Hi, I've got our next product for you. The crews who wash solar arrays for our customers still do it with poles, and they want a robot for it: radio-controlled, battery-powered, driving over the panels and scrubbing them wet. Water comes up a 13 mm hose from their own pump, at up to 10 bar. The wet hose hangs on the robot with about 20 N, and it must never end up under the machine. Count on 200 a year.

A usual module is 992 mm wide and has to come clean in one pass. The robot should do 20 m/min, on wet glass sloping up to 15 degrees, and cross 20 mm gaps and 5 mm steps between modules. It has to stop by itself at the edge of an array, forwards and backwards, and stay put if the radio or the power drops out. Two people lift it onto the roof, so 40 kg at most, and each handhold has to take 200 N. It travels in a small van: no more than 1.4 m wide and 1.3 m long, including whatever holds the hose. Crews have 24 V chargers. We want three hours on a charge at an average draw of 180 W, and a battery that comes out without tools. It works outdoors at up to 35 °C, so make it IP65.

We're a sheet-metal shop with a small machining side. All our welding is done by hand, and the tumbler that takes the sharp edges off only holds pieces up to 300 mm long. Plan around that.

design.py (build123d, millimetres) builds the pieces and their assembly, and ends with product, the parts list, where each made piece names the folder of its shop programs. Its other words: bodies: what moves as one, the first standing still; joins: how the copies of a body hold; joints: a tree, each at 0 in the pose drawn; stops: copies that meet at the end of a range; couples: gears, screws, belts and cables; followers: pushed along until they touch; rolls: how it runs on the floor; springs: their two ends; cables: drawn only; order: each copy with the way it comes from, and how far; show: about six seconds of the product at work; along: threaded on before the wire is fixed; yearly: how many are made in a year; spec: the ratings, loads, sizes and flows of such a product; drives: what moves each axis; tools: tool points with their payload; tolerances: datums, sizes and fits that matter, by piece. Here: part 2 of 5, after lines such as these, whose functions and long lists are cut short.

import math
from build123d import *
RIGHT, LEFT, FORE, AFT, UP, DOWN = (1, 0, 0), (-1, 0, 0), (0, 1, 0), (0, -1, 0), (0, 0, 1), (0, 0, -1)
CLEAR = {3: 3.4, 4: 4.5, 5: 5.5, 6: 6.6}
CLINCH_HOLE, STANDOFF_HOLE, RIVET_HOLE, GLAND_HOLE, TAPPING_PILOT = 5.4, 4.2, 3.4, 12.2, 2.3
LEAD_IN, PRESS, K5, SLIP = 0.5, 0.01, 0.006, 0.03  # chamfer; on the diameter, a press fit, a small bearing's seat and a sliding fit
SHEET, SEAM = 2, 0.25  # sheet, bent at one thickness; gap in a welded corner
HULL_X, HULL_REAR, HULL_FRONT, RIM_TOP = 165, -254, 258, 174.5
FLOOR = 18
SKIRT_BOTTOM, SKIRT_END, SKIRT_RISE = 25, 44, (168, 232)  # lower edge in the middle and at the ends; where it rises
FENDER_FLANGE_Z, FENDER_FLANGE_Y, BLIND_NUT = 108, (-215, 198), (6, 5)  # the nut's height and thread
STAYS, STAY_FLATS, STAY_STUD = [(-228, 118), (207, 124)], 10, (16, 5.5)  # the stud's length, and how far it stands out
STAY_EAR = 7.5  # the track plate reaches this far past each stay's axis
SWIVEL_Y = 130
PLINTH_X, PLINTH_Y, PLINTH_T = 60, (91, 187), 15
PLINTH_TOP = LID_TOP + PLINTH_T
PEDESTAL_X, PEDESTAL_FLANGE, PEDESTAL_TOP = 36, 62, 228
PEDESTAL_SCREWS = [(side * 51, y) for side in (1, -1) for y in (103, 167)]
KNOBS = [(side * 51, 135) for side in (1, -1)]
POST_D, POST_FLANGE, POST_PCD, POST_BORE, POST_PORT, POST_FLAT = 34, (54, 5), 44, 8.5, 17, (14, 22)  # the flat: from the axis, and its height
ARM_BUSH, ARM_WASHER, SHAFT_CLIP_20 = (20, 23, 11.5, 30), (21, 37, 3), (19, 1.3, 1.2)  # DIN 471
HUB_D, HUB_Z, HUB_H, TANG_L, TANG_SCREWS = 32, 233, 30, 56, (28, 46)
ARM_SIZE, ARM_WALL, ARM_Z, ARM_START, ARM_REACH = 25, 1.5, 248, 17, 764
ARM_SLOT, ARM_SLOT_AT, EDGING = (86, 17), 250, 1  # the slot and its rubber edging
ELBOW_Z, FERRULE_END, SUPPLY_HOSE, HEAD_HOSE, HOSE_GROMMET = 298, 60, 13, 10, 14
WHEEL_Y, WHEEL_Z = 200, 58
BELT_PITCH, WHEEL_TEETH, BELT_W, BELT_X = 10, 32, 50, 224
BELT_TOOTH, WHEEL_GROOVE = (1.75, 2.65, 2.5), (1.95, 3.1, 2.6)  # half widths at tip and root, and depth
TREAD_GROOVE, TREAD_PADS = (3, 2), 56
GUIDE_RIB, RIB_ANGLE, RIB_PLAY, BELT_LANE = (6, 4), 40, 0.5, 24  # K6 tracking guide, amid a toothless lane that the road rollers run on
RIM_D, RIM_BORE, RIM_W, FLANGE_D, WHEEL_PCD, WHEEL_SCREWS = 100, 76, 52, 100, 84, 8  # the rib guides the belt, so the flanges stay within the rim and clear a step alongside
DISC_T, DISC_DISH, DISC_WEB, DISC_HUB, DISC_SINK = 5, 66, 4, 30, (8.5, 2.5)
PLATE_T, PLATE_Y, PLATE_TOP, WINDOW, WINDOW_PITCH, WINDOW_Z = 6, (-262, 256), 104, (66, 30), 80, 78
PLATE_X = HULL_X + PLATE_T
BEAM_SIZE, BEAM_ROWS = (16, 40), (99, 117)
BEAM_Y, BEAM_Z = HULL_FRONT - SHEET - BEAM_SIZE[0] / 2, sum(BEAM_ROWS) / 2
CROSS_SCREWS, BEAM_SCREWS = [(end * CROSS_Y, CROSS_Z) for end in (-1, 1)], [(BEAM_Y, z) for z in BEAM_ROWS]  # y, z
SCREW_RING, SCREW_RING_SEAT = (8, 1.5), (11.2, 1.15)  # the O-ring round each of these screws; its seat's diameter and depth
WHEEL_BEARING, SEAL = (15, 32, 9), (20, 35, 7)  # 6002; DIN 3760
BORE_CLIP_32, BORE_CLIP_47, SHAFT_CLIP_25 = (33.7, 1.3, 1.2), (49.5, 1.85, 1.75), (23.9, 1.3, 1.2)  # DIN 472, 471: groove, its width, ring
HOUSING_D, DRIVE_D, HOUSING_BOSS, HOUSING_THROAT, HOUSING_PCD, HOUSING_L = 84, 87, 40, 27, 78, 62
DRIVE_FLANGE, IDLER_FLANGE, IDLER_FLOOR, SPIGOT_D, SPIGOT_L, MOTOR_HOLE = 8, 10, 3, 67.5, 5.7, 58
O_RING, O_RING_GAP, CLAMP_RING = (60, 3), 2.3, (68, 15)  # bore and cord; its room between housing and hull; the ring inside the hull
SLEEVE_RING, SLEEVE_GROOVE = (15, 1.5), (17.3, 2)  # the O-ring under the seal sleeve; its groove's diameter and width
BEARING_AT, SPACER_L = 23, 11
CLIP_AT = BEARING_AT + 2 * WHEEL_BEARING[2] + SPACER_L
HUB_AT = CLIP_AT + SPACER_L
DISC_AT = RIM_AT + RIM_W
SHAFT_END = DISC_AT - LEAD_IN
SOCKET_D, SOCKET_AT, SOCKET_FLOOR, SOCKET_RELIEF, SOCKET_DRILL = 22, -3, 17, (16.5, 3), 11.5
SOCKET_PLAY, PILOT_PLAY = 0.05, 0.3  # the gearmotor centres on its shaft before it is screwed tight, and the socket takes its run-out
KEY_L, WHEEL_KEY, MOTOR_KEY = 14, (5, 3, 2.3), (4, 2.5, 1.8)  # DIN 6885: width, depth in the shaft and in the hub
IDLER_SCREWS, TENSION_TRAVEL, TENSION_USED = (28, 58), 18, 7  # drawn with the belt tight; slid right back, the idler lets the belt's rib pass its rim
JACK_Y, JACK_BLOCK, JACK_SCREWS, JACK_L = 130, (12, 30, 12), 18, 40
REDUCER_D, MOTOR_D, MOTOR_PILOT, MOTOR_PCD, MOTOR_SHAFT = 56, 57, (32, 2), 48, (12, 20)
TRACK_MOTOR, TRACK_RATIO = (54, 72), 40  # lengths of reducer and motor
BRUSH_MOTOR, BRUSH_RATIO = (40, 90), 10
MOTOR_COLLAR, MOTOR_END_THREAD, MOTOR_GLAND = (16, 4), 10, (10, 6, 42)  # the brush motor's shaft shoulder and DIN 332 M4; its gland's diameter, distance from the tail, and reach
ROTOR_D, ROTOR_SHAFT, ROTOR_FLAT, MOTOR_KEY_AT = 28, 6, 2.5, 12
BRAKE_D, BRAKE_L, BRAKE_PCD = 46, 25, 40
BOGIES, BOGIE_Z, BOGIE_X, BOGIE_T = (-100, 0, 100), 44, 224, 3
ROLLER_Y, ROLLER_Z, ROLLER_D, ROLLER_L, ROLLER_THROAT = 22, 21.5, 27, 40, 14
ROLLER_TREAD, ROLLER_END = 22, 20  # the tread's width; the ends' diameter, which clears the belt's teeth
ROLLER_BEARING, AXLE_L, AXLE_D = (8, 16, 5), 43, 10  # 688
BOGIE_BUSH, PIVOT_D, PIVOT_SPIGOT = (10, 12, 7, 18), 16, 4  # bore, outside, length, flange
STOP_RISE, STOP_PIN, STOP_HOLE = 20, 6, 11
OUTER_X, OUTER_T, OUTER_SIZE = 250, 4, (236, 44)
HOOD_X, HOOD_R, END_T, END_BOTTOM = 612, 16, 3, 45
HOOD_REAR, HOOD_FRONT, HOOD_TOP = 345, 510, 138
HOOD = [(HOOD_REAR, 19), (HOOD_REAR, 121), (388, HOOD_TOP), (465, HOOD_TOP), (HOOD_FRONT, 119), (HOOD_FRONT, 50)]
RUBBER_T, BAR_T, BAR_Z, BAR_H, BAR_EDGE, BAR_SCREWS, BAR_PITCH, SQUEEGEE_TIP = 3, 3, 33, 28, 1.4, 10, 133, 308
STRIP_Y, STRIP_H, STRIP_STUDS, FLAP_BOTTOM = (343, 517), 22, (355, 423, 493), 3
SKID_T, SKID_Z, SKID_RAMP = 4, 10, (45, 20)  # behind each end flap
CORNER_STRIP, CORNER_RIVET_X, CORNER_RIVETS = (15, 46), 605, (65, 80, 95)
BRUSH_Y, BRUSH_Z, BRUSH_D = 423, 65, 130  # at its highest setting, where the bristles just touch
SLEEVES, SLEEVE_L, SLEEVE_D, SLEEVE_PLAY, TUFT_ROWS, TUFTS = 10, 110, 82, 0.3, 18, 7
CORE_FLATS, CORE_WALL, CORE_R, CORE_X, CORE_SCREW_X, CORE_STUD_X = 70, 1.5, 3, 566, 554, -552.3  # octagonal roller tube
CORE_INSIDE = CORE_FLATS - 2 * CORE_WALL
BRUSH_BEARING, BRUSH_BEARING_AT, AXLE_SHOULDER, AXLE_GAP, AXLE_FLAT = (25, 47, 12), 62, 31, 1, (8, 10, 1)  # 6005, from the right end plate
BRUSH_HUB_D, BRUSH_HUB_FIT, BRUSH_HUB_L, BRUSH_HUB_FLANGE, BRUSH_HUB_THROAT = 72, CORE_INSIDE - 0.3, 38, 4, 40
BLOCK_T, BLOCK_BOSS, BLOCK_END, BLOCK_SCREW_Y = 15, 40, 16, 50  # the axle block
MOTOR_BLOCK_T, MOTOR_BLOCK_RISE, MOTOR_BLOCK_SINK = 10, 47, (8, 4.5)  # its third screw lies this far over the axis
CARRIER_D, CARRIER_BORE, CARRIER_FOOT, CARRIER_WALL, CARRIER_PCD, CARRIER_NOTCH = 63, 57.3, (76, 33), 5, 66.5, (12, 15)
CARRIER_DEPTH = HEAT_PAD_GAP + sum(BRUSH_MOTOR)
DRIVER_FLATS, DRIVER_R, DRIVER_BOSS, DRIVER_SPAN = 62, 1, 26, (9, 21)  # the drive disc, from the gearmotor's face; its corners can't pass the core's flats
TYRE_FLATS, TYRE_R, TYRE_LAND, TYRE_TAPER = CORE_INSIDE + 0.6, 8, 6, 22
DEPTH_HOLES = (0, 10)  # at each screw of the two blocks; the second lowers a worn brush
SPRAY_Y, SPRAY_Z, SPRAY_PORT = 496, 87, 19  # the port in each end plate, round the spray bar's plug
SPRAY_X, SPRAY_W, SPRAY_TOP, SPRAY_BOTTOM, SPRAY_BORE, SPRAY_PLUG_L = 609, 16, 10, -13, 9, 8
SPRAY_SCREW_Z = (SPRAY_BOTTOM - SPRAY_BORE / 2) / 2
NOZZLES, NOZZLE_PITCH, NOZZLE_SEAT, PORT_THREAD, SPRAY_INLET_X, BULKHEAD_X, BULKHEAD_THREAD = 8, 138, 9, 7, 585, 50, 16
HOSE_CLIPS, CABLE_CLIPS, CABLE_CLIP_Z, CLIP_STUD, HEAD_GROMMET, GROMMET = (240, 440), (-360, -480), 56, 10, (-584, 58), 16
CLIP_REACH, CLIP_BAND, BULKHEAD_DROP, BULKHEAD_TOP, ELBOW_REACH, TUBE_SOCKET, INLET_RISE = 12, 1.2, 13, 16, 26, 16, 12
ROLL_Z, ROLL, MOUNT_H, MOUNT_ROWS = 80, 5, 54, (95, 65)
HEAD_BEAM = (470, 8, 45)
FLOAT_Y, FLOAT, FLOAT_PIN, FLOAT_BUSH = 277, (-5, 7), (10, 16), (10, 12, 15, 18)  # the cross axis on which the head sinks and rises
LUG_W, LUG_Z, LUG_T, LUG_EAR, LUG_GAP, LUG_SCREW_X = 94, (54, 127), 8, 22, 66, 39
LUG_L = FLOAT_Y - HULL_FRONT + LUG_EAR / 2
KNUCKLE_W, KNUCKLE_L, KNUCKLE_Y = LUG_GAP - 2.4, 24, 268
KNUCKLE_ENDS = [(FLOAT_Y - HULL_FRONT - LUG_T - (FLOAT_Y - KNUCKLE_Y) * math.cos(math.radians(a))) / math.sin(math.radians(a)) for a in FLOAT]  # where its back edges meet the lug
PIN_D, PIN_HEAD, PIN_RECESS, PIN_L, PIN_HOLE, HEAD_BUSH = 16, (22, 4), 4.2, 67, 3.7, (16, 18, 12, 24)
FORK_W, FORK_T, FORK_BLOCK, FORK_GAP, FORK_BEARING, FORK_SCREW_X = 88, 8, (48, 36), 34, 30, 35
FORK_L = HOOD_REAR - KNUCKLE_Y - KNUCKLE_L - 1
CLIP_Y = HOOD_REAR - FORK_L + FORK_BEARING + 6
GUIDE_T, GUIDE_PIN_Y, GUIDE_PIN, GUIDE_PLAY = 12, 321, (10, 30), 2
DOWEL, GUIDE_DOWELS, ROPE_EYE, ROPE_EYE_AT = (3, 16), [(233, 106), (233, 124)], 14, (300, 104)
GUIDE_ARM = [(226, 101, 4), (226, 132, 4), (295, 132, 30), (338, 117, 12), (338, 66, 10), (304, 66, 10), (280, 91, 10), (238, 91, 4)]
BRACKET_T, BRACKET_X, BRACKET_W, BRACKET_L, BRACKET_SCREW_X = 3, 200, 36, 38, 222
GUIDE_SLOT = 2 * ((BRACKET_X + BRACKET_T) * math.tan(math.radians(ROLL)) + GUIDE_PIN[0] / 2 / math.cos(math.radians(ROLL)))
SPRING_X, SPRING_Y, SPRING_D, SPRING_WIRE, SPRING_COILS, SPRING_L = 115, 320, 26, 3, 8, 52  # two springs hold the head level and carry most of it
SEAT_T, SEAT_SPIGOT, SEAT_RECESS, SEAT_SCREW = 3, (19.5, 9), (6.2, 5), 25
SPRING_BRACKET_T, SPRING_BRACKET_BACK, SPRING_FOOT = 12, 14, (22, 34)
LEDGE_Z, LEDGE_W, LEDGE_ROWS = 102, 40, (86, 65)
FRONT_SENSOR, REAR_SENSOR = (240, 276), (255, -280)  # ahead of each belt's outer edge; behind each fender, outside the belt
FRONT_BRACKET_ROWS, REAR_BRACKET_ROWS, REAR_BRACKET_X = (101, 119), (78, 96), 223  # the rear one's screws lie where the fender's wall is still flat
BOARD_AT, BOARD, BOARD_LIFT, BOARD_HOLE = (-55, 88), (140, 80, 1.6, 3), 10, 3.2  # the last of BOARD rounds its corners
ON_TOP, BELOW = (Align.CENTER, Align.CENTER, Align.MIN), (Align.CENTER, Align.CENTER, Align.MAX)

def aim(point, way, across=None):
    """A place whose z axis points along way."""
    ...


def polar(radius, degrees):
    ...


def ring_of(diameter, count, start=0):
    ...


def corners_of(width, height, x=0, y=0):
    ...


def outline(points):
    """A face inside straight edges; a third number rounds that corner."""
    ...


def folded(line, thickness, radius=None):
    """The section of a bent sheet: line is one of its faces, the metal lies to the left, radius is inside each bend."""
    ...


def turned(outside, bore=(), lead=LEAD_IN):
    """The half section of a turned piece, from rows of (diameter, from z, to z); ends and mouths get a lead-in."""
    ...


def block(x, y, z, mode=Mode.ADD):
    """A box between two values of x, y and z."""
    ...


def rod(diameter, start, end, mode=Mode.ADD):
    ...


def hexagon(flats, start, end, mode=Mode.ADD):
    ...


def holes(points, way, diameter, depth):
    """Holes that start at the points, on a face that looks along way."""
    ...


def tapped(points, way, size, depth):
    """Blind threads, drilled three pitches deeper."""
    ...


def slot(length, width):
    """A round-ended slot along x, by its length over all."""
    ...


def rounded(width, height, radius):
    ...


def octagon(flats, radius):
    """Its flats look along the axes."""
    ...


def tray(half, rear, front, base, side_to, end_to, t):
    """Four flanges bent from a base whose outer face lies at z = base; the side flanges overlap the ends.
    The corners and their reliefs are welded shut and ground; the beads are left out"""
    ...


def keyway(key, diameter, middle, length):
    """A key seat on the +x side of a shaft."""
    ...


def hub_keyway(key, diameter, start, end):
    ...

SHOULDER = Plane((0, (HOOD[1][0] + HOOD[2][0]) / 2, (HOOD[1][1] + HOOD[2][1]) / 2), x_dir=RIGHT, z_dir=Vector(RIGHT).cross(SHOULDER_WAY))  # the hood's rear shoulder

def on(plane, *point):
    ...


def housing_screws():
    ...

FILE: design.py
def make_pedestal_cover():
    (rear, front), high = PLINTH_Y, PEDESTAL_TOP - PLINTH_TOP
    with BuildPart() as cover:
        tray(PEDESTAL_X, rear, front, high, 3 * SHEET, SEAM, SHEET)
        for side in (1, -1):
            foot = [(side * PEDESTAL_X, 4 * SHEET), (side * PEDESTAL_X, SHEET), (side * PEDESTAL_FLANGE, SHEET)][::-side]
            extrude(Plane.XZ.offset(-rear - SEAM) * folded(foot, SHEET), front - rear - 2 * SEAM, dir=FORE)
        holes([(0, SWIVEL_Y, high)], UP, POST_D + 1, SHEET)
        holes([(x, y, SHEET) for x, y in PEDESTAL_SCREWS + KNOBS], UP, CLEAR[4], SHEET)
        holes([(0, front, POST_PORT)], FORE, HOSE_GROMMET, SHEET)
    return cover.part


def make_arm_hub():
    """A boss that turns on the post in two bushes, with a square tang that enters the arm."""
    half = ARM_SIZE / 2 - ARM_WALL - 0.15
    with BuildPart() as hub:
        Cylinder(HUB_D / 2, HUB_H)
        with BuildSketch() as plan:
            Circle(HUB_D / 2)
            Rectangle(2 * half, TANG_L, align=(Align.CENTER, Align.MAX))
            fillet(plan.vertices().filter_by(lambda v: -HUB_D / 2 < v.Y < -1), 6)
        extrude(amount=half, both=True)
        Hole(ARM_BUSH[1] / 2)
        tapped([(0, -y, -half) for y in TANG_SCREWS], DOWN, 4, 10)
    return hub.part


def make_hose_arm():
    inside = ARM_SIZE - 2 * ARM_WALL
    with BuildPart() as arm:
        with BuildSketch(Plane.XZ.offset(ARM_START)):
            Rectangle(ARM_SIZE, ARM_SIZE)
            Rectangle(inside, inside, mode=Mode.SUBTRACT)
        extrude(amount=ARM_REACH - ARM_START)
        extrude(Pos(0, -ARM_SLOT_AT) * Rot(0, 0, 90) * slot(*ARM_SLOT), ARM_SIZE, dir=UP, mode=Mode.SUBTRACT)  # the hose goes in here
        holes([(0, -y, -ARM_SIZE / 2) for y in TANG_SCREWS], DOWN, CLEAR[4], ARM_WALL)
    return arm.part


# ---------------------------------------------------------------- tracks

def make_track_plate():
    """Drawn flat: x is the robot's y, and y its z. Its two ears carry the fender's stays, and the front one the guide arm too."""
    (rear, front), ((rear_y, rear_z), (front_y, front_z)) = PLATE_Y, STAYS
    ears = [(front, front_y - STAY_EAR, front_z + STAY_EAR), (rear_y + STAY_EAR, rear_y - STAY_EAR, rear_z + STAY_EAR)]
    upper = [(y, z, 4) for start, end, top in ears for y, z in ((start, PLATE_TOP), (start, top), (end, top), (end, PLATE_TOP))]
    with BuildPart() as plate:
        extrude(outline([(rear, SKIRT_END, 12), (rear + 26, FLOOR, 12), (front, FLOOR, 12), *upper[1:], (rear, PLATE_TOP, 6)]), PLATE_T, dir=UP)
        for y in (-WINDOW_PITCH, 0, WINDOW_PITCH):
            extrude(Pos(y, WINDOW_Z) * rounded(*WINDOW, 8), PLATE_T, dir=UP, mode=Mode.SUBTRACT)
        for diameter, places in ((SPIGOT_D, [(-WHEEL_Y, WHEEL_Z)]), (BOGIE_BUSH[0], [(y, BOGIE_Z) for y in BOGIES]),
                                 (CLEAR[6], CROSS_SCREWS + BEAM_SCREWS),
                                 (CLEAR[5], housing_screws()), (DOWEL[0], GUIDE_DOWELS), (5, corners_of(*IDLER_SCREWS, WHEEL_Y - TENSION_USED, WHEEL_Z) + STAYS),
                                 (4, [(JACK_Y, WHEEL_Z + end * JACK_SCREWS / 2) for end in (1, -1)])):
            holes([(u, v, PLATE_T) for u, v in places], UP, diameter, PLATE_T)
        for face, way in ((PLATE_T, UP), (0, DOWN)):  # seats for the seals, on both faces, so that it fits either side
            holes([(u, v, face) for u, v in CROSS_SCREWS + BEAM_SCREWS], way, *SCREW_RING_SEAT)
    return plate.part


def make_outer_track_plate():
    with BuildPart() as plate:
        extrude(Pos(0, STOP_RISE / 2) * rounded(*OUTER_SIZE, 10), OUTER_T, dir=UP)
        holes([(y, 0, OUTER_T) for y in BOGIES], UP, CLEAR[6], OUTER_T)
        holes([(y, STOP_RISE, OUTER_T) for y in BOGIES], UP, STOP_PIN, OUTER_T)
    return plate.part


def housing_bore(start):
    groove, seal = CLIP_AT + BORE_CLIP_32[1], HOUSING_L - SEAL[2]
    return [(HOUSING_THROAT, start, BEARING_AT), (WHEEL_BEARING[1], BEARING_AT, CLIP_AT), (BORE_CLIP_32[0], CLIP_AT, groove), (WHEEL_BEARING[1], groove, seal), (SEAL[1], seal, HOUSING_L)]


def make_drive_housing():
    """The O-ring sits on the step at the end of its spigot."""
    pilot = MOTOR_PILOT[1] + LEAD_IN - SPIGOT_L
    with BuildPart() as housing:
        revolve(turned([(O_RING[0], -SPIGOT_L, O_RING_GAP - PLATE_T), (SPIGOT_D - 0.3, O_RING_GAP - PLATE_T, 0), (DRIVE_D, 0, DRIVE_FLANGE), (HOUSING_BOSS, DRIVE_FLANGE, HOUSING_L)],
                       [(MOTOR_PILOT[0] + PILOT_PLAY, -SPIGOT_L, pilot)] + housing_bore(pilot)), Axis.Z)
        holes([(x, y, DRIVE_FLANGE) for x, y in ring_of(HOUSING_PCD, 4, 45)], UP, CLEAR[5], DRIVE_FLANGE)
        holes([(x, y, DRIVE_FLANGE) for x, y in ring_of(MOTOR_PCD, 4)], UP, CLEAR[4], DRIVE_FLANGE + SPIGOT_L)
    return housing.part


def make_idler_housing():
    """Its bore is blind, so that no water comes in from the sliding face."""
    with BuildPart() as housing:
        revolve(turned([(HOUSING_D, 0, IDLER_FLANGE), (HOUSING_BOSS, IDLER_FLANGE, HOUSING_L)], housing_bore(0)), Axis.Z)
        rod(HOUSING_BOSS, 0, IDLER_FLOOR)
        with BuildSketch():
            with Locations(*corners_of(*IDLER_SCREWS)):
                SlotCenterToCenter(TENSION_TRAVEL, CLEAR[5])
        extrude(amount=IDLER_FLANGE, mode=Mode.SUBTRACT)
    return housing.part


def wheel_shaft(head):
    with BuildPart() as shaft:
        revolve(turned(head + [(WHEEL_BEARING[0] + PRESS, BEARING_AT, CLIP_AT), (WHEEL_BEARING[0] - SLIP, CLIP_AT, SHAFT_END)]), Axis.Z)
        keyway(WHEEL_KEY, WHEEL_BEARING[0], HUB_AT + LEAD_IN + KEY_L, 2 * KEY_L)  # open at the shaft's end
        tapped([(0, 0, SHAFT_END)], UP, 5, 11)
    return shaft.part


def make_idler_shaft():
    return wheel_shaft([(SEAL[0] - LEAD_IN, BEARING_AT - 4, BEARING_AT)])


def make_drive_shaft():
    relief, bore, drill = SOCKET_FLOOR - SOCKET_RELIEF[1], (MOTOR_SHAFT[0] + SOCKET_PLAY) / 2, SOCKET_DRILL / 2
    with BuildPart() as shaft:
        add(wheel_shaft([(SOCKET_D, SOCKET_AT, BEARING_AT - 1), (SEAL[0], BEARING_AT - 1, BEARING_AT)]))
        revolve(Plane.XZ * outline([(0, SOCKET_AT), (bore + LEAD_IN, SOCKET_AT), (bore, SOCKET_AT + LEAD_IN), (bore, relief), (SOCKET_RELIEF[0] / 2, relief),
                                    (SOCKET_RELIEF[0] / 2, SOCKET_FLOOR), (drill, SOCKET_FLOOR), (drill, SOCKET_FLOOR + 1), (0, SOCKET_FLOOR + 1 + drill / math.tan(math.radians(59)))]), Axis.Z, mode=Mode.SUBTRACT)
        hub_keyway(MOTOR_KEY, MOTOR_SHAFT[0], SOCKET_AT, relief)
    return shaft.part


def make_shaft_sleeve():
    """It parts the bearings' inner rings."""
    with BuildPart() as sleeve:
        revolve(turned([(SEAL[0], 0, SPACER_L)], [(WHEEL_BEARING[0] + 0.1, 0, SPACER_L)]), Axis.Z)
    return sleeve.part


def make_seal_sleeve():
    """The lip seal runs on it, and an O-ring in its bore seals it to the shaft."""
    bore, (start, end) = WHEEL_BEARING[0], ((SPACER_L + way * SLEEVE_GROOVE[1]) / 2 for way in (-1, 1))
    with BuildPart() as sleeve:
        revolve(turned([(SEAL[0], 0, SPACER_L)], [(bore, 0, start), (SLEEVE_GROOVE[0], start, end), (bore, end, SPACER_L)]), Axis.Z)
    return sleeve.part


def make_bearing_spacer():
    with BuildPart() as spacer:
        revolve(turned([(WHEEL_BEARING[1] - 0.2, 0, SPACER_L)], [(HOUSING_THROAT, 0, SPACER_L)]), Axis.Z)
    return spacer.part


def rim_teeth():
    """The pulley's outline, groove by groove."""
    floor, mouth, depth = WHEEL_GROOVE
    radius = RIM_D / 2
    groove = [(math.sqrt(radius ** 2 - mouth ** 2), -mouth), (radius - depth, -floor), (radius - depth, floor), (math.sqrt(radius ** 2 - mouth ** 2), mouth)]
    return [tuple(Vector(*p).rotate(Axis.Z, (k + 0.5) * 360 / WHEEL_TEETH))[:2] for k in range(WHEEL_TEETH) for p in groove]


def rib_groove(diameter, middle):
    """The corners of the groove that takes the belt's rib, as radius and z."""
    mouth, depth = GUIDE_RIB[0] / 2 + RIB_PLAY, GUIDE_RIB[1] + RIB_PLAY
    floor = mouth - depth * math.tan(math.radians(RIB_ANGLE / 2))
    return [(diameter / 2, middle - mouth), (diameter / 2 - depth, middle - floor), (diameter / 2 - depth, middle + floor), (diameter / 2, middle + mouth)]


def cut_rib_groove(diameter, middle):
    revolve(Plane.XZ * outline(rib_groove(diameter, middle) + [(diameter, middle)]), Axis.Z, mode=Mode.SUBTRACT)


def make_wheel_rim():
    with BuildPart() as rim:
        extrude(outline(rim_teeth()), RIM_W, dir=UP)
        revolve(Plane.XZ * outline([(0, 0), (RIM_BORE / 2, 0), (RIM_BORE / 2, RIM_W - LEAD_IN), (RIM_BORE / 2 + LEAD_IN, RIM_W), (0, RIM_W)]), Axis.Z, mode=Mode.SUBTRACT)
        cut_rib_groove(RIM_D, RIM_W / 2)
        tapped([(x, y, RIM_W) for x, y in ring_of(WHEEL_PCD, WHEEL_SCREWS)], UP, 4, 10)
        tapped([(x, y, 0) for x, y in ring_of(WHEEL_PCD, WHEEL_SCREWS // 2)], DOWN, 4, 10)
    return rim.part


def make_wheel_disc():
    """Hub and outer flange; z = 0 lies on the rim."""
    hub = HUB_AT - DISC_AT
    with BuildPart() as disc:
        revolve(turned([(DISC_HUB, hub, -DISC_WEB), (RIM_BORE - 2 * SLIP, -DISC_WEB, 0), (FLANGE_D, 0, DISC_T)], [(WHEEL_BEARING[0], hub, 0), (DISC_DISH, 0, DISC_T)]), Axis.Z)
        hub_keyway(WHEEL_KEY, WHEEL_BEARING[0], hub, 0)
        screws = [(x, y, DISC_T) for x, y in ring_of(WHEEL_PCD, WHEEL_SCREWS)]
        holes(screws, UP, CLEAR[4], DISC_T)
        holes(screws, UP, *DISC_SINK)
    return disc.part


def make_wheel_ring():
    with BuildPart() as ring:
        Cylinder(FLANGE_D / 2, SHEET, align=ON_TOP)
        Hole(RIM_BORE / 2 - 3)
        holes([(x, y, SHEET) for x, y in ring_of(WHEEL_PCD, WHEEL_SCREWS // 2)], UP, CLEAR[4], SHEET)
    return ring.part


def make_tension_block():
    with BuildPart() as jack:
        Box(*JACK_BLOCK, align=ON_TOP)
        holes([(0, end * JACK_SCREWS / 2, JACK_BLOCK[2]) for end in (1, -1)], UP, CLEAR[4], JACK_BLOCK[2])
        holes([(JACK_BLOCK[0] / 2, 0, JACK_BLOCK[2] / 2)], RIGHT, 5, JACK_BLOCK[0])
    return jack.part


def make_bogie_plate():
    """An inverted V about the pivot, with a horn for the stop pin."""
    drop = ROLLER_Z - BOGIE_Z
    half = [(0, -12, 8), (ROLLER_Y - 3, drop - 7, 6), (ROLLER_Y + 9, drop - 7, 6.5), (ROLLER_Y + 6, drop + 8, 10), (12, 4, 10), (11, STOP_RISE + 11, 10)]
    with BuildPart() as plate:
        extrude(outline(half + [(-x, *rest) for x, *rest in half[:0:-1]]), BOGIE_T, dir=UP)
        holes([(0, 0, BOGIE_T)], UP, BOGIE_BUSH[1], BOGIE_T)
        holes([(0, STOP_RISE, BOGIE_T)], UP, STOP_HOLE, BOGIE_T)
        holes([(end * ROLLER_Y, drop, BOGIE_T) for end in (1, -1)], UP, CLEAR[5], BOGIE_T)
    return plate.part


def make_bogie_pivot():
    shoulder, end = BOGIE_X - AXLE_L / 2 - BOGIE_T - 1.3 - PLATE_X, OUTER_X - PLATE_X
    with BuildPart() as pivot:
        revolve(turned([(BOGIE_BUSH[0] - SLIP, -PIVOT_SPIGOT, 0), (PIVOT_D, 0, shoulder), (BOGIE_BUSH[0] - SLIP, shoulder, end)]), Axis.Z)
        tapped([(0, 0, end)], UP, 6, 14)
        tapped([(0, 0, -PIVOT_SPIGOT)], DOWN, 6, 14)
    return pivot.part


def make_road_roller():
    """It runs on the belt's smooth lane, astride the rib, which takes the side load."""
    end, seat, tread = ROLLER_L / 2, ROLLER_L / 2 - ROLLER_BEARING[2], ROLLER_TREAD / 2
    with BuildPart() as roller:
        revolve(turned([(ROLLER_END, -end, end)], [(ROLLER_BEARING[1] - PRESS, -end, -seat), (ROLLER_THROAT, -seat, seat), (ROLLER_BEARING[1] - PRESS, seat, end)], 0.3), Axis.Z)
        revolve(turned([(ROLLER_D, -tread, tread)], [(ROLLER_BEARING[1], -tread, tread)]), Axis.Z)
        cut_rib_groove(ROLLER_D, 0)
    return roller.part


def make_roller_axle():
    end, seat, journal = AXLE_L / 2, ROLLER_L / 2 - ROLLER_BEARING[2], ROLLER_BEARING[0] + K5
    with BuildPart() as axle:
        revolve(turned([(journal, -end, -seat), (AXLE_D, -seat, seat), (journal, seat, end)], lead=0.3), Axis.Z)
        tapped([(0, 0, end)], UP, 5, 11)
        tapped([(0, 0, -end)], DOWN, 5, 11)
    return axle.part


# ---------------------------------------------------------------- head mount

def make_pivot_lug():
    """Its back lies on z = 0, and y points up; the knuckle swings between its two ears."""
    low, high = (z - ROLL_Z for z in LUG_Z)
    with BuildPart() as lug:
        extrude(Pos(0, (low + high) / 2) * rounded(LUG_W, high - low, 4), LUG_T, dir=UP)
        extrude(rounded(LUG_W, LUG_EAR, 2), LUG_L, dir=UP)
        block((-LUG_GAP / 2, LUG_GAP / 2), (low, high), (LUG_T, LUG_L), Mode.SUBTRACT)
        holes([(LUG_W / 2, 0, FLOAT_Y - HULL_FRONT)], RIGHT, FLOAT_BUSH[1], LUG_W)
        holes([(side * LUG_SCREW_X, z - ROLL_Z, LUG_T) for side in (1, -1) for z in BEAM_ROWS], UP, CLEAR[6], LUG_T)
    return lug.part


def make_head_knuckle():
    """It carries the head's pin along z, and y points up. The edges of its back, on z = 0, end the float."""
    low, high = KNUCKLE_ENDS
    with BuildPart() as knuckle:
        extrude(Pos(0, (low + high) / 2) * rounded(KNUCKLE_W, high - low, 2), KNUCKLE_L, dir=UP)
        Hole(PIN_D / 2)
        holes([(0, 0, 0)], DOWN, PIN_HEAD[0] + 1, PIN_RECESS)
        chamfer(knuckle.faces().filter_by(Plane.XY).sort_by(Axis.Z)[1].inner_wires().edges(), LEAD_IN)  # leads the pin in
        for side in (1, -1):
            tapped([(side * KNUCKLE_W / 2, 0, FLOAT_Y - KNUCKLE_Y)], (side, 0, 0), 8, 15)
    return knuckle.part


def make_head_pin():
    with BuildPart() as pin:
        revolve(turned([(PIN_HEAD[0], PIN_RECESS - PIN_HEAD[1], PIN_RECESS), (PIN_D + 4 * PRESS, PIN_RECESS, KNUCKLE_L), (PIN_D - SLIP, KNUCKLE_L, PIN_L)]), Axis.Z)
        holes([(0, PIN_D / 2, CLIP_Y - KNUCKLE_Y)], FORE, PIN_HOLE, PIN_D)
    return pin.part

def make_head_fork():
    """Its feet lie on z = 0, the pin's axis is z, and y points up."""
    with BuildPart() as fork:
        extrude(rounded(FORK_W, MOUNT_H, 5), FORK_T, dir=UP)
        extrude(rounded(*FORK_BLOCK, 4), FORK_L, dir=UP)
        Box(FORK_GAP, MOUNT_H, FORK_L - FORK_BEARING, align=ON_TOP, mode=Mode.SUBTRACT)  # room for the washer and the clip
        Hole(HEAD_BUSH[1] / 2)
        holes([(side * FORK_SCREW_X, z - ROLL_Z, FORK_T) for side in (1, -1) for z in MOUNT_ROWS], UP, CLEAR[6], FORK_T)
    return fork.part


def make_guide_arm():
    with BuildPart() as arm:
        extrude(outline(GUIDE_ARM), GUIDE_T, dir=UP)
        holes([(BEAM_Y, z, GUIDE_T) for z in BEAM_ROWS], UP, CLEAR[6], GUIDE_T)
        holes([(GUIDE_PIN_Y, ROLL_Z, GUIDE_T)], UP, 8, GUIDE_T)
        holes([(y, z, GUIDE_T) for y, z in GUIDE_DOWELS], UP, DOWEL[0], GUIDE_T)
        holes([(FRONT_SENSOR[1], z, GUIDE_T) for z in FRONT_BRACKET_ROWS], UP, 4, GUIDE_T)
        holes([(*ROPE_EYE_AT, GUIDE_T)], UP, ROPE_EYE, GUIDE_T)  # for the safety rope's shackle
    return arm.part


def make_guide_bracket():
    """Its foot lies on y = 0; the slot in its cheek ends the head's roll."""
    with BuildPart() as bracket:
        extrude(folded([(BRACKET_W, 0), (0, 0), (0, -BRACKET_L)], BRACKET_T), MOUNT_H / 2, both=True)
        fillet(bracket.edges().filter_by(Axis.Y).group_by(Axis.X)[-1] + bracket.edges().filter_by(Axis.X).group_by(Axis.Y)[0], 6)
        holes([(BRACKET_SCREW_X - BRACKET_X, 0, z - ROLL_Z) for z in MOUNT_ROWS], FORE, CLEAR[6], BRACKET_T)
        extrude(Plane.YZ * Pos(GUIDE_PIN_Y - HOOD_REAR, 0) * Rot(0, 0, 90) * slot(GUIDE_SLOT, GUIDE_PIN[0] + GUIDE_PLAY), BRACKET_T, dir=RIGHT, mode=Mode.SUBTRACT)
    return bracket.part


def make_spring_bracket():
    """Drawn flat: x is the robot's y, and y its z. A set screw in its foot winds the spring up."""
    (low, foot), face, toe, top, middle = SPRING_FOOT, HULL_FRONT + SPRING_BRACKET_BACK, SPRING_Y + 8, BEAM_ROWS[1] + 8, SPRING_BRACKET_T / 2
    instep = SPRING_Y - SPRING_D / 2 - 7
    with BuildPart() as bracket:
        extrude(outline([(HULL_FRONT, low, 2), (toe, low, 3), (toe, foot, 2), (instep, foot, 10), (face, foot + instep - face, 10), (face, top, 3), (HULL_FRONT, top, 2)]), SPRING_BRACKET_T, dir=UP)
        holes([(face, z, middle) for z in BEAM_ROWS], RIGHT, CLEAR[5], SPRING_BRACKET_BACK)
        holes([(SPRING_Y, foot, middle)], FORE, 6, foot - low)
    return bracket.part


def make_spring_seat():
    """Its spigot enters the spring. The upper one is screwed to the ledge; the lower one takes the set screw's tip in its recess."""
    spigot, length = SEAT_SPIGOT
    with BuildPart() as seat:
        revolve(turned([(SPRING_D, 0, SEAT_T), (spigot, SEAT_T, SEAT_T + length)]), Axis.Z)
        Hole(2)
        holes([(0, 0, 0)], DOWN, *SEAT_RECESS)
    return seat.part


def make_head_spring():
    """A coil spring at its fitted length."""
    with BuildPart() as spring:
        rod(SPRING_D, 0, SPRING_L)
        Hole(SPRING_D / 2 - SPRING_WIRE)
    return spring.part


def make_spring_ledge():
    """Its back lies on y = 0; its shelf rests on a spring."""
    top = LEDGE_Z + BRACKET_T
    with BuildPart() as ledge:
        extrude(Plane.YZ * folded([(0, LEDGE_ROWS[1] - 10), (0, top), (SPRING_Y - HOOD_REAR - SPRING_D / 2, top)], BRACKET_T), LEDGE_W / 2, both=True)
        holes([(0, 0, z) for z in LEDGE_ROWS], FORE, CLEAR[6], BRACKET_T)
        holes([(0, SPRING_Y - HOOD_REAR, top)], UP, CLEAR[4], BRACKET_T)
    return ledge.part


def mount_screws():
    return [(side * x, z) for x, rows in ((FORK_SCREW_X, MOUNT_ROWS), (SPRING_X, LEDGE_ROWS), (BRACKET_SCREW_X, MOUNT_ROWS)) for side in (1, -1) for z in rows]


def make_head_beam():
    with BuildPart() as beam:
        Box(*HEAD_BEAM)
        holes([(x, HEAD_BEAM[1] / 2, z - sum(MOUNT_ROWS) / 2) for x, z in mount_screws()], FORE, 6, HEAD_BEAM[1])
    return beam.part


# ---------------------------------------------------------------- brush head

def bar_screws():
    return [(k - (BAR_SCREWS - 1) / 2) * BAR_PITCH for k in range(BAR_SCREWS)]


def nozzle_places():
    return [(k - (NOZZLES - 1) / 2) * NOZZLE_PITCH for k in range(NOZZLES)]


def spray_screws():
    """Midway in every second gap between nozzles, and beyond the last one at each end."""
    return [(2 * k - NOZZLES / 2) * NOZZLE_PITCH for k in range(NOZZLES // 2 + 1)]


def corner_rivets():
    return [(side * CORNER_RIVET_X, z) for side in (1, -1) for z in CORNER_RIVETS]


def cable_studs():
    return [(x, CABLE_CLIP_Z + CLIP_REACH) for x in CABLE_CLIPS]


def make_hood():
    with BuildPart() as hood:
        extrude(Plane.YZ * folded(HOOD[::-1], SHEET, HOOD_R), HOOD_X, both=True)
        for diameter, places in ((CLINCH_HOLE, [(x, BAR_Z) for x in bar_screws()]), (CLEAR[6], mount_screws()), (GROMMET, [HEAD_GROMMET]),
                                 (RIVET_HOLE, corner_rivets()), (4, cable_studs())):
            holes([(x, HOOD_REAR, z) for x, z in places], AFT, diameter, SHEET)
        holes([on(SHOULDER, BULKHEAD_X, 0, 0)], SHOULDER.z_dir, BULKHEAD_THREAD + 0.5, SHEET)
        holes([on(SHOULDER, x, CLIP_STUD, 0) for x in HOSE_CLIPS], SHOULDER.z_dir, 4, SHEET)
        holes([(x, HOOD_FRONT, SPRAY_Z + SPRAY_SCREW_Z) for x in spray_screws()], FORE, CLEAR[4], SHEET)
    return hood.part


def block_screws():
    return [BRUSH_Y + end * BLOCK_SCREW_Y for end in (1, -1)]


def make_end_plate():
    """Drawn flat: x is the robot's y, and y its z. It stands 1 mm proud of the hood."""
    with BuildPart() as plate:
        extrude(outline([(HOOD_REAR, END_BOTTOM, 2), *[(y, z + 1, 10) for y, z in HOOD[1:-1]], (HOOD_FRONT, END_BOTTOM, 2)]), END_T, dir=UP)
        holes([(y, BRUSH_Z, END_T) for y in STRIP_STUDS], UP, 4, END_T)
        holes([(y, BRUSH_Z, END_T) for y in block_screws()], UP, CLEAR[5], END_T)
        holes([(SPRAY_Y, SPRAY_Z, END_T)], UP, SPRAY_PORT, END_T)
    return plate.part


def make_motor_end_plate():
    """The left one, with a third screw for the motor block"""
    with BuildPart() as plate:
        add(make_end_plate())
        holes([(BRUSH_Y, BRUSH_Z + MOTOR_BLOCK_RISE, END_T)], UP, CLEAR[5], END_T)
    return plate.part


def make_corner_strip():
    """Riveted inside the hood's rear corner, it backs the end plate's weld; its edge at +x meets the plate."""
    width, height = CORNER_STRIP
    with BuildPart() as strip:
        extrude(Pos(HOOD_X - CORNER_RIVET_X - width / 2, 0) * rounded(width, height, 1), SHEET, dir=UP)
        holes([(0, z - CORNER_RIVETS[1], SHEET) for z in CORNER_RIVETS], UP, RIVET_HOLE, SHEET)
    return strip.part


def make_squeegee():
    with BuildPart() as blade:
        extrude(Plane.YZ * folded([(SQUEEGEE_TIP, 0.1), (HOOD_REAR, 4), (HOOD_REAR, BAR_Z + BAR_H / 2)], RUBBER_T, 12), HOOD_X - 2, both=True)
        holes([(x, HOOD_REAR, BAR_Z) for x in bar_screws()], FORE, CLEAR[4], RUBBER_T)
    return blade.part


def make_squeegee_bar():
    with BuildPart() as bar:
        extrude(Plane.YZ * Pos(0, BAR_T / 2) * rounded(BAR_H, BAR_T, BAR_EDGE), HOOD_X - 2, both=True)
        holes([(x, 0, BAR_T) for x in bar_screws()], UP, CLEAR[4], BAR_T)
    return bar.part


def end_band(rear, front, bottom, thickness, ramp=None):
    top, low = BRUSH_Z + STRIP_H / 2, [(rear, bottom, 2), (front, bottom, 2)]
    if ramp:
        run, rise = ramp
        low = [(rear, bottom + rise, 2), (rear + run, bottom, 40), (front - run, bottom, 40), (front, bottom + rise, 2)]
    with BuildPart() as band:
        extrude(outline(low + [(front, top, 2), (rear, top, 2)]), thickness, dir=UP)
        holes([(y, BRUSH_Z, thickness) for y in STRIP_STUDS], UP, CLEAR[5 if ramp else 4], thickness)
        holes([(y, BRUSH_Z, thickness) for y in block_screws()], UP, 11, thickness)  # a key reaches the axle block's screws through these
    return band.part


def make_end_skid():
    """When the head rolls or sinks, it meets the module before any metal does, and it climbs frames both ways."""
    return end_band(STRIP_Y[0] + 4, STRIP_Y[1], SKID_Z, SKID_T, SKID_RAMP)


def make_end_flap():
    return end_band(STRIP_Y[0] + 4, STRIP_Y[1], FLAP_BOTTOM, RUBBER_T)


def make_end_strip():
    return end_band(*STRIP_Y, BRUSH_Z - STRIP_H / 2, BAR_T)


def spray_section():
    """About the bore, in the robot's y and z. Its walls are thick enough for the ports, and its foot lies on the hood's front wall."""
    half, wall, foot = SPRAY_W / 2, HOOD_FRONT - SHEET - SPRAY_Y, -SPRAY_BORE / 2
    return outline([(-half, SPRAY_TOP, 0.5), (half, SPRAY_TOP, 0.5), (half, foot, 1), (wall, foot, 0.5), (wall, SPRAY_BOTTOM, 0.5), (2 - half, SPRAY_BOTTOM, 0.5), (-half, SPRAY_BOTTOM + 5, 1)])


def make_spray_bar():
    """Its faced ends seat the plugs' seals, and stop short of the end plates."""
    with BuildPart() as bar:
        with BuildSketch(Plane.YZ):
            add(spray_section())
            Circle(SPRAY_BORE / 2, mode=Mode.SUBTRACT)
        extrude(amount=SPRAY_X, both=True)
        for side in (1, -1):
            holes([(side * SPRAY_X, 0, 0)], (side, 0, 0), 10, 12)
        holes([(x, 0, SPRAY_BOTTOM) for x in nozzle_places()], DOWN, 6, -SPRAY_BOTTOM - 2)
        holes([(SPRAY_INLET_X, 0, SPRAY_TOP)], UP, 10, SPRAY_TOP - 1)
        tapped([(x, HOOD_FRONT - SHEET - SPRAY_Y, SPRAY_SCREW_Z) for x in spray_screws()], FORE, 4, 12)
    return bar.part


def make_axle_block():
    """It holds the idle end's axle; its two rows of holes set the brush's height in the hood."""
    boss, end = BLOCK_BOSS / 2, BLOCK_END / 2
    reach, top = BLOCK_SCREW_Y + end, DEPTH_HOLES[-1] + end
    half = [(boss * 0.6, -boss, 20), (reach, -end, 6), (reach, top, 6)]
    with BuildPart() as holder:
        extrude(outline(half + [(-x, y, r) for x, y, r in half[::-1]]), BLOCK_T, dir=UP)
        Hole(BRUSH_BEARING[0] / 2)
        holes([(side * BLOCK_SCREW_Y, y, BLOCK_T) for side in (1, -1) for y in DEPTH_HOLES], UP, 5, BLOCK_T)
        holes([(0, top, AXLE_FLAT[0])], FORE, 6, top)
    return holder.part


def make_brush_stub_axle():
    """From the end plate inward; the flat on +y takes the block's set screw."""
    d, (at, length, depth), groove, shoulder = BRUSH_BEARING[0], AXLE_FLAT, BRUSH_BEARING_AT - SHAFT_CLIP_25[1], BRUSH_BEARING_AT + BRUSH_BEARING[2]
    with BuildPart() as axle:
        revolve(turned([(d - SLIP, AXLE_GAP, groove), (SHAFT_CLIP_25[0], groove, BRUSH_BEARING_AT), (d - PRESS, BRUSH_BEARING_AT, shoulder), (AXLE_SHOULDER, shoulder, shoulder + 4)]), Axis.Z)
        block((-d, d), (d / 2 - depth, d), (at - length / 2, at + length / 2), Mode.SUBTRACT)
    return axle.part


def carrier_screws():
    return ring_of(CARRIER_PCD, 4, 45)


def make_motor_block():
    """z = 0 lies on the left end plate, and y points up. It leads the brush motor's torque and heat into the hood."""
    boss, end = CARRIER_FOOT[0] / 2 + 1, BLOCK_END / 2
    reach, top = BLOCK_SCREW_Y + end, DEPTH_HOLES[-1] + end
    half = [(boss * 0.6, -boss, 20), (reach, -end, 6), (reach, top, 6), (BLOCK_END, top + MOTOR_BLOCK_RISE, 6)]
    with BuildPart() as holder:
        extrude(outline(half + [(-x, y, r) for x, y, r in half[::-1]]), MOTOR_BLOCK_T, dir=UP)
        holes([(x, y + step_up, 0) for x, y in ((BLOCK_SCREW_Y, 0), (-BLOCK_SCREW_Y, 0), (0, MOTOR_BLOCK_RISE)) for step_up in DEPTH_HOLES], DOWN, 5, MOTOR_BLOCK_T)
        holes([(x, y, 0) for x, y in carrier_screws()], DOWN, CLEAR[4], MOTOR_BLOCK_T)
        holes([(x, y, 0) for x, y in carrier_screws()], DOWN, *MOTOR_BLOCK_SINK)
        holes([(CARRIER_PCD / 2, 0, 0)], DOWN, DOWEL[0], MOTOR_BLOCK_T)
    return holder.part


def make_motor_carrier():
    """A cup that stands on the motor block, at z = 0, and reaches into the core. The gearmotor is piloted and screwed to its floor; its wall takes torque and heat back."""
    (foot, high), (width, deep), top = CARRIER_FOOT, CARRIER_NOTCH, CARRIER_DEPTH + CARRIER_WALL
    with BuildPart() as carrier:
        revolve(turned([(foot, 0, high), (CARRIER_D, high, top)], [(CARRIER_BORE, 0, CARRIER_DEPTH), (MOTOR_PILOT[0], CARRIER_DEPTH, top)]), Axis.Z)
        block((-foot, 0), (-width / 2, width / 2), (0, deep), Mode.SUBTRACT)  # the motor's gland lies in this notch
        holes([(x, y, top) for x, y in ring_of(MOTOR_PCD, 4)], UP, CLEAR[4], CARRIER_WALL)
        tapped([(x, y, 0) for x, y in carrier_screws()], DOWN, 4, 12)
        holes([(CARRIER_PCD / 2, 0, 0)], DOWN, DOWEL[0] + 0.1, DOWEL[1] / 2)
    return carrier.part


def radial(radius, z, count=4):
    """Places on the core's flats, each with its outward direction."""
    return [((x * radius, y * radius, z), (x, y, 0)) for x, y in ring_of(2, count)]


def make_brush_hub():
    """z = 0 lies on the core's end, and z points inward."""
    seat, end = BRUSH_BEARING_AT - HOOD_X + CORE_X, BRUSH_HUB_L - BRUSH_HUB_FLANGE
    clip = seat + BRUSH_BEARING[2]
    with BuildPart() as hub:
        revolve(turned([(BRUSH_HUB_D, -BRUSH_HUB_FLANGE, 0), (BRUSH_HUB_FIT, 0, end)],
                       [(BRUSH_HUB_THROAT, -BRUSH_HUB_FLANGE, seat), (BRUSH_BEARING[1] - PRESS, seat, clip), (BORE_CLIP_47[0], clip, clip + BORE_CLIP_47[1]), (BRUSH_BEARING[1], clip + BORE_CLIP_47[1], end)]), Axis.Z)
        for point, way in radial(BRUSH_HUB_FIT / 2, CORE_X - CORE_SCREW_X):
            holes([point], way, 4, BRUSH_HUB_FIT / 2)
    return hub.part


def make_brush_drive_disc():
    """z = 0 lies on the gearmotor's face. It is keyed to the shaft and clamped to its shoulder on the bench."""
    start, end = DRIVER_SPAN
    with BuildPart() as disc:
        extrude(Plane.XY.offset(start) * octagon(DRIVER_FLATS, DRIVER_R), end - start, dir=UP)
        rod(DRIVER_BOSS, MOTOR_COLLAR[1], start)
        Hole(MOTOR_SHAFT[0] / 2)
        chamfer(disc.faces().sort_by(Axis.Z)[0].inner_wires().edges(), LEAD_IN)
        hub_keyway(MOTOR_KEY, MOTOR_SHAFT[0], MOTOR_COLLAR[1], end)
    return disc.part


def make_drive_tyre():
    """Rubber of 70 Shore A, vulcanised onto the drive disc. Its taper leads it into the core's mouth, and it drives wherever it comes to rest."""
    start, end = DRIVER_SPAN
    middle = Plane.XY.offset((start + end) / 2)
    with BuildPart() as tyre:
        extrude(middle * octagon(TYRE_FLATS, TYRE_R), TYRE_LAND / 2, dir=UP)
        extrude(middle.offset(TYRE_LAND / 2) * octagon(TYRE_FLATS, TYRE_R), (end - start - TYRE_LAND) / 2, dir=UP, taper=TYRE_TAPER)
        mirror(about=middle)
        extrude(middle * octagon(DRIVER_FLATS, DRIVER_R), end - start, both=True, mode=Mode.SUBTRACT)
    return tyre.part


def sleeve_places():
    return [(k - (SLEEVES - 1) / 2) * SLEEVE_L for k in range(SLEEVES)]


def screwed_sleeves():
    """The first sleeve lies over the motor, and has no screw."""
    return sleeve_places()[1:]


def make_brush_core():
    """Its flats take the drive tyre inside and drive the sleeves outside; nothing stands into its bore where the motor goes."""
    with BuildPart() as core:
        extrude(octagon(CORE_FLATS, CORE_R), CORE_X, both=True)
        extrude(octagon(CORE_INSIDE, CORE_R - CORE_WALL), CORE_X, both=True, mode=Mode.SUBTRACT)
        for diameter, places in ((CLEAR[4], radial(CORE_FLATS / 2, CORE_SCREW_X)), (4, radial(CORE_FLATS / 2, CORE_STUD_X, 2))):
            for point, way in places:
                holes([point], way, diameter, CORE_WALL)
        holes([(0, CORE_FLATS / 2, z) for z in screwed_sleeves()], FORE, TAPPING_PILOT, CORE_WALL)
    return core.part


# ---------------------------------------------------------------- bought: fasteners, bearings and seals

def make_cap_screw(d, length):
    head, key = {3: (5.5, 2.5), 4: (7, 3), 5: (8.5, 4), 6: (10, 5)}[d]
    with BuildPart() as screw:
        revolve(turned([(d, -length, 0), (head, 0, d)], lead=d / 10), Axis.Z)
        hexagon(key, d * 0.45, d, Mode.SUBTRACT)
    return screw.part


def make_button_screw(d, length):
    head, high, key = {3: (5.7, 1.65, 2), 4: (7.6, 2.2, 2.5), 5: (9.5, 2.75, 3), 6: (10.5, 3.3, 4)}[d]
    with BuildPart() as screw:
        revolve(Plane.XZ * outline([(0, -length), (d * 0.4, -length), (d / 2, d / 10 - length), (d / 2, 0), (head / 2, 0), (head / 2, high * 0.6, high * 0.5), (key * 0.65, high), (0, high)]), Axis.Z)
        hexagon(key, high * 0.4, high, Mode.SUBTRACT)
    return screw.part


def make_hex_bolt(d, length):
    """Threaded up to its head."""
    flats, high = {5: (8, 3.5), 6: (10, 4)}[d]
    with BuildPart() as bolt:
        revolve(turned([(d, -length, 0), (flats - 0.1, 0, high)]), Axis.Z)
        hexagon(flats, 0.25, high - 0.25)
    return bolt.part


def make_set_screw(d, length):
    with BuildPart() as screw:
        revolve(turned([(d, -length, 0)]), Axis.Z)
        hexagon(d / 2, -d / 2, 0, Mode.SUBTRACT)
    return screw.part


def make_tapping_screw():
    with BuildPart() as screw:
        revolve(turned([(2.9, -9.5, 0), (5.6, 0, 2.4)], lead=0.7), Axis.Z)
        for size in ((3, 0.7), (0.7, 3)):
            extrude(Plane.XY.offset(1.2) * rounded(*size, 0), 2, dir=UP, mode=Mode.SUBTRACT)
    return screw.part


def make_shoulder_screw(d, length):
    with BuildPart() as screw:
        revolve(turned([(8, -13, -2.8), (6.25, -2.8, 0), (d, 0, length), (16, length, length + 7)]), Axis.Z)
        hexagon(5, length + 2.8, length + 7, Mode.SUBTRACT)
    return screw.part


def make_knob():
    with BuildPart() as knob:
        revolve(turned([(4, -10, 0), (9, 0, 9), (14, 9, 16)], lead=0.8), Axis.Z)
        with Locations((0, 0, 9)), PolarLocations(7.6, 8):
            Cylinder(1.3, 7, align=ON_TOP, mode=Mode.SUBTRACT)
    return knob.part


def make_nut(d, flats, high):
    with BuildPart() as nut:
        hexagon(flats, 0, high)
        Hole(d / 2)
    return nut.part


def make_nylon_nut():
    with BuildPart() as nut:
        hexagon(7, 0, 3.2)
        revolve(turned([(6.6, 2.5, 5)]), Axis.Z)
        Hole(2)
    return nut.part


def make_washer(bore, outside, thickness):
    with BuildPart() as washer:
        rod(outside, 0, thickness)
        Hole(bore / 2)
    return washer.part


def make_clinch_nut():
    with BuildPart() as nut:
        rod(7.9, 0, 2)
        rod(CLINCH_HOLE, -0.9, 0)
        Hole(2)
    return nut.part


def make_blind_nut():
    """A self-clinching nut with a closed end."""
    high, deep = BLIND_NUT
    with BuildPart() as nut:
        rod(7.9, 0, high)
        rod(CLINCH_HOLE, -0.9, 0)
        rod(4, -0.9, deep, Mode.SUBTRACT)
    return nut.part


def make_dowel():
    with BuildPart() as pin:
        revolve(turned([(DOWEL[0], 0, DOWEL[1])], lead=0.3), Axis.Z)
    return pin.part


def make_standoff():
    with BuildPart() as post:
        rod(STANDOFF_HOLE, 0, BOARD_LIFT)
        Hole(1.5)
    return post.part


def make_grooved_pin(d, length):
    """Its shank points to -z. The ridges stand 0.15 proud before it is driven; they are drawn as a plain oversize"""
    with BuildPart() as pin:
        revolve(turned([(d + 0.08, -length, 0)], lead=d / 10), Axis.Z)
        revolve(Plane.XZ * outline([(0, 0), (d * 0.875, 0), (d * 0.875, d * 0.6, d * 0.55), (0, d * 0.6)]), Axis.Z)
    return pin.part


def make_stud(length):
    with BuildPart() as stud:
        rod(4, 0, length)
        chamfer(stud.edges().sort_by(Axis.Z)[-1], 0.45)
    return stud.part


def make_rivet(grip):
    """Countersunk, as set."""
    with BuildPart() as rivet:
        revolve(Plane.XZ * outline([(0, -0.6), (0.9, -0.6), (0.9, 0), (3, 0), (1.6, -0.8), (1.6, -grip), (2.25, -grip), (2.25, -grip - 1), (1.5, -grip - 2), (0, -grip - 2)]), Axis.Z)
    return rivet.part


def make_dome_rivet(grip):
    """As set."""
    with BuildPart() as rivet:
        revolve(Plane.XZ * outline([(0, 1), (3, 1, 0.9), (3, 0), (1.6, 0), (1.6, -grip), (2.25, -grip), (2.25, -grip - 1), (1.5, -grip - 2), (0, -grip - 2)]), Axis.Z)
    return rivet.part


def rivet_seats(points, way):
    with Locations(*[aim(p, way) for p in points]):
        Cone(RIVET_HOLE / 2, 3.05, 0.8, align=BELOW, mode=Mode.SUBTRACT)
    holes(points, way, RIVET_HOLE, 1)


def make_key(key):
    with BuildPart() as bar:
        extrude(Plane(origin=(0, 0, 0), x_dir=UP, z_dir=RIGHT) * slot(KEY_L, key[0]), key[0], dir=RIGHT)
    return bar.part


def race(bearing):
    return bearing[0] + 0.32 * (bearing[1] - bearing[0])


def make_inner_ring(bearing):
    with BuildPart() as ring:
        revolve(Plane.XZ * outline([(bearing[0] / 2, 0, 0.3), (race(bearing) / 2, 0), (race(bearing) / 2, bearing[2]), (bearing[0] / 2, bearing[2], 0.3)]), Axis.Z)
    return ring.part


def make_outer_ring(bearing):
    """With its balls and seals."""
    with BuildPart() as ring:
        revolve(Plane.XZ * outline([(race(bearing) / 2 + 0.2, 0), (bearing[1] / 2, 0, 0.3), (bearing[1] / 2, bearing[2], 0.3), (race(bearing) / 2 + 0.2, bearing[2])]), Axis.Z)
    return ring.part


def make_bush(bush):
    bore, outside, length, flange = bush
    with BuildPart() as sleeve:
        revolve(turned([(outside + 0.06, 1 - length, 0), (flange, 0, 1)], [(bore + 0.04, 1 - length, 1)], 0.2), Axis.Z)
    return sleeve.part


def make_circlip(clip, width, in_bore):
    groove, way = clip[0] / 2, -1 if in_bore else 1
    with BuildPart() as ring:
        with BuildSketch():
            Circle(max(groove, groove + way * width))
            Circle(min(groove, groove + way * width), mode=Mode.SUBTRACT)
            Rectangle(5, 2 * groove, align=(Align.CENTER, Align.MAX), mode=Mode.SUBTRACT)
            with Locations(*[polar(groove + way * width / 2, angle - 90) for angle in (20, -20)]):
                Circle(0.8, mode=Mode.SUBTRACT)
        extrude(amount=clip[2])
    return ring.part


def make_shaft_seal():
    """The air side lies on z = 0."""
    shaft, outside, width = SEAL[0] / 2, SEAL[1] / 2 + 0.1, SEAL[2]
    with BuildPart() as seal:
        revolve(Plane.XZ * outline([(shaft + 0.8, 0), (outside, 0), (outside, width - 0.5), (outside - 0.5, width), (outside - 1.8, width), (outside - 1.8, 1.8), (shaft + 2.4, 1.8),
                                    (shaft + 2.4, width - 1), (shaft + 0.8, width - 1), (shaft, width - 2), (shaft, width - 2.4), (shaft + 0.8, 2)]), Axis.Z)
    return seal.part


def make_o_ring(bore, cord):
    with BuildPart() as ring:
        Torus((bore + cord) / 2, cord / 2)
    return ring.part


def make_r_clip():
    wire = 3.2
    grip, loop, bend, y = (PIN_D + wire) / 2 + 0.05, 2.4 * wire, 2 * wire, 3.2 * wire
    x = math.sqrt((grip + bend) ** 2 - y ** 2)
    back = -x - math.sqrt((bend + loop) ** 2 - (y - loop) ** 2)
    f, g, tip = loop / (loop + bend), grip / (grip + bend), 60 + back - loop - wire / 2
    with BuildPart() as clip:
        with BuildLine() as path:
            Line((tip, 0), (back, 0))
            a = TangentArc((back, 0), (back + f * (-x - back), loop + f * (y - loop)), tangent=(-1, 0))
            b = TangentArc(a @ 1, (-g * x, g * y), tangent=a % 1)
            c = TangentArc(b @ 1, (g * x, g * y), tangent=b % 1)
            TangentArc(c @ 1, (x + 0.77 * bend, y - 0.64 * bend), tangent=c % 1)
        with BuildSketch(Plane((tip, 0, 0), z_dir=LEFT)):
            Circle(wire / 2)
        sweep(path=path.line)
    return clip.part


# ---------------------------------------------------------------- bought: drives, belts and bristles

def make_reducer(motor):
    """The ring gear's case; its front face lies on z = 0."""
    length = motor[0]
    with BuildPart() as case:
        revolve(turned([(REDUCER_D, -length, 0), (MOTOR_PILOT[0] - SLIP, 0, MOTOR_PILOT[1])], [(40, -length, -14), (MOTOR_SHAFT[0] + 0.1, -14, MOTOR_PILOT[1])]), Axis.Z)
        holes([(x, y, 0) for x, y in ring_of(MOTOR_PCD, 4)], UP, 4, 11)
    return case.part


def make_reducer_output(motor):
    """The planet carrier with its shaft."""
    with BuildPart() as output:
        revolve(turned([(39, 10 - motor[0], -14.3), (MOTOR_SHAFT[0] - PRESS, -14.3, MOTOR_SHAFT[1])]), Axis.Z)
        keyway(MOTOR_KEY, MOTOR_SHAFT[0], MOTOR_KEY_AT, KEY_L)
    return output.part


def make_brush_output():
    (collar, shoulder), tip = MOTOR_COLLAR, MOTOR_SHAFT[1]
    with BuildPart() as output:
        add(make_reducer_output(BRUSH_MOTOR))
        rod(collar, MOTOR_PILOT[1] + 0.3, shoulder)
        holes([(0, 0, tip)], UP, 4, MOTOR_END_THREAD)
    return output.part


def stator_section(motor):
    front, rear = -motor[0], -sum(motor)
    return turned([(MOTOR_D, rear, rear + 10), (MOTOR_D - 1.5, rear + 10, front - 8), (MOTOR_D, front - 8, front)],
                  [(ROTOR_SHAFT + 0.1, rear, rear + 12), (ROTOR_D + 1, rear + 12, front - 8), (ROTOR_SHAFT + 0.1, front - 8, front)])


def make_track_stator():
    with BuildPart() as stator:
        revolve(stator_section(TRACK_MOTOR), Axis.Z)
        holes([(x, y, -sum(TRACK_MOTOR)) for x, y in ring_of(BRAKE_PCD, 3, -90)], DOWN, 3, 10)
    return stator.part


def make_brush_stator():
    """Its tail is closed, and its lead leaves through a gland along -x."""
    (gland, at, reach), rear = MOTOR_GLAND, -sum(BRUSH_MOTOR)
    with BuildPart() as stator:
        revolve(stator_section(BRUSH_MOTOR), Axis.Z)
        rod(ROTOR_D, rear, rear + 2)
        with Locations(aim((-reach, 0, rear + at), RIGHT)):
            Cylinder(gland / 2, reach - ROTOR_D / 2, align=ON_TOP)
    return stator.part


def make_rotor(motor, tail):
    """Magnets, shaft and sun pinion."""
    front, rear = -motor[0], -sum(motor)
    with BuildPart() as rotor:
        revolve(turned([(ROTOR_SHAFT, rear - tail, rear + 12.3), (ROTOR_D, rear + 12.3, front - 8.3), (ROTOR_SHAFT, front - 8.3, front + 1), (9, front + 1, front + 9.5)]), Axis.Z)
        if tail > 0:  # the flat that drives the brake's disc
            block((ROTOR_FLAT, ROTOR_SHAFT), (-ROTOR_SHAFT, ROTOR_SHAFT), (rear - tail, rear), Mode.SUBTRACT)
    return rotor.part


def make_brake():
    """Coil, springs and armature; it stands on three sleeves on z = 0."""
    with BuildPart() as brake:
        revolve(turned([(BRAKE_D, 4, 6.5), (BRAKE_D - 1, 6.5, 7), (BRAKE_D, 7, BRAKE_L)], [(12, 4, BRAKE_L)], 0.3), Axis.Z)
        with Locations(*ring_of(BRAKE_PCD, 3, 90)):
            Cylinder(2.5, 4, align=ON_TOP)
            Hole(1.6)
    return brake.part


def make_brake_disc():
    with BuildPart() as disc:
        revolve(turned([(33, 0.05, 3.95), (10.5, 3.95, 8)], [(ROTOR_SHAFT + SLIP, 0.05, 8)], 0.2), Axis.Z)
        block((ROTOR_FLAT + SLIP, 4), (-2.5, 2.5), (0.05, 8))
    return disc.part


def belt_point(run, radius):
    """The point that lies run along the pitch line, forward from the top of the rear wheel, at radius from the wheels' axes."""
    straight, wrap = 2 * WHEEL_Y, WHEEL_TEETH * BELT_PITCH / 2
    way, run = (1, run) if run < straight + wrap else (-1, run - straight - wrap)
    u, v = polar(radius, 90 - 180 * max(run - straight, 0) / wrap)
    return way * (min(run, straight) - WHEEL_Y + u), way * v


def make_track_belt():
    tip, root, depth = BELT_TOOTH
    length, land = 4 * WHEEL_Y + WHEEL_TEETH * BELT_PITCH, RIM_D / 2
    inside = [belt_point((k + 0.5) * BELT_PITCH + u, r) for k in range(length // BELT_PITCH) for u, r in ((-root, land), (-tip, land - depth), (tip, land - depth), (root, land))]
    half, deep = TREAD_GROOVE[0] / 2, WHEEL_Z - TREAD_GROOVE[1]
    grooves = [outline([belt_point((k + 0.5) * length / TREAD_PADS + u, r) for u, r in ((-half, WHEEL_Z + 1), (-half, deep), (half, deep), (half, WHEEL_Z + 1))]) for k in range(TREAD_PADS)]
    foot, crest = GUIDE_RIB[0] / 2, GUIDE_RIB[0] / 2 - GUIDE_RIB[1] * math.tan(math.radians(RIB_ANGLE / 2))
    rib = outline([(land + 1, -foot), (land, -foot), (land - GUIDE_RIB[1], -crest), (land - GUIDE_RIB[1], crest), (land, foot), (land + 1, foot)])
    with BuildPart() as belt:
        with BuildSketch():
            SlotCenterToCenter(2 * WHEEL_Y, 2 * WHEEL_Z)
            add([outline(inside), *grooves], mode=Mode.SUBTRACT)
        extrude(amount=BELT_W / 2, both=True)
        extrude(slot(2 * WHEEL_Y + RIM_D, RIM_D), BELT_LANE / 2, both=True, mode=Mode.SUBTRACT)
        for end in (1, -1):  # the rib, along one run and round one wheel
            section = Plane((end * WHEEL_Y, 0, 0), x_dir=(0, -end, 0), z_dir=(-end, 0, 0)) * rib
            extrude(section, 2 * WHEEL_Y, dir=(-end, 0, 0))
            revolve(section, Axis((end * WHEEL_Y, 0, 0), UP), 180)
    return belt.part
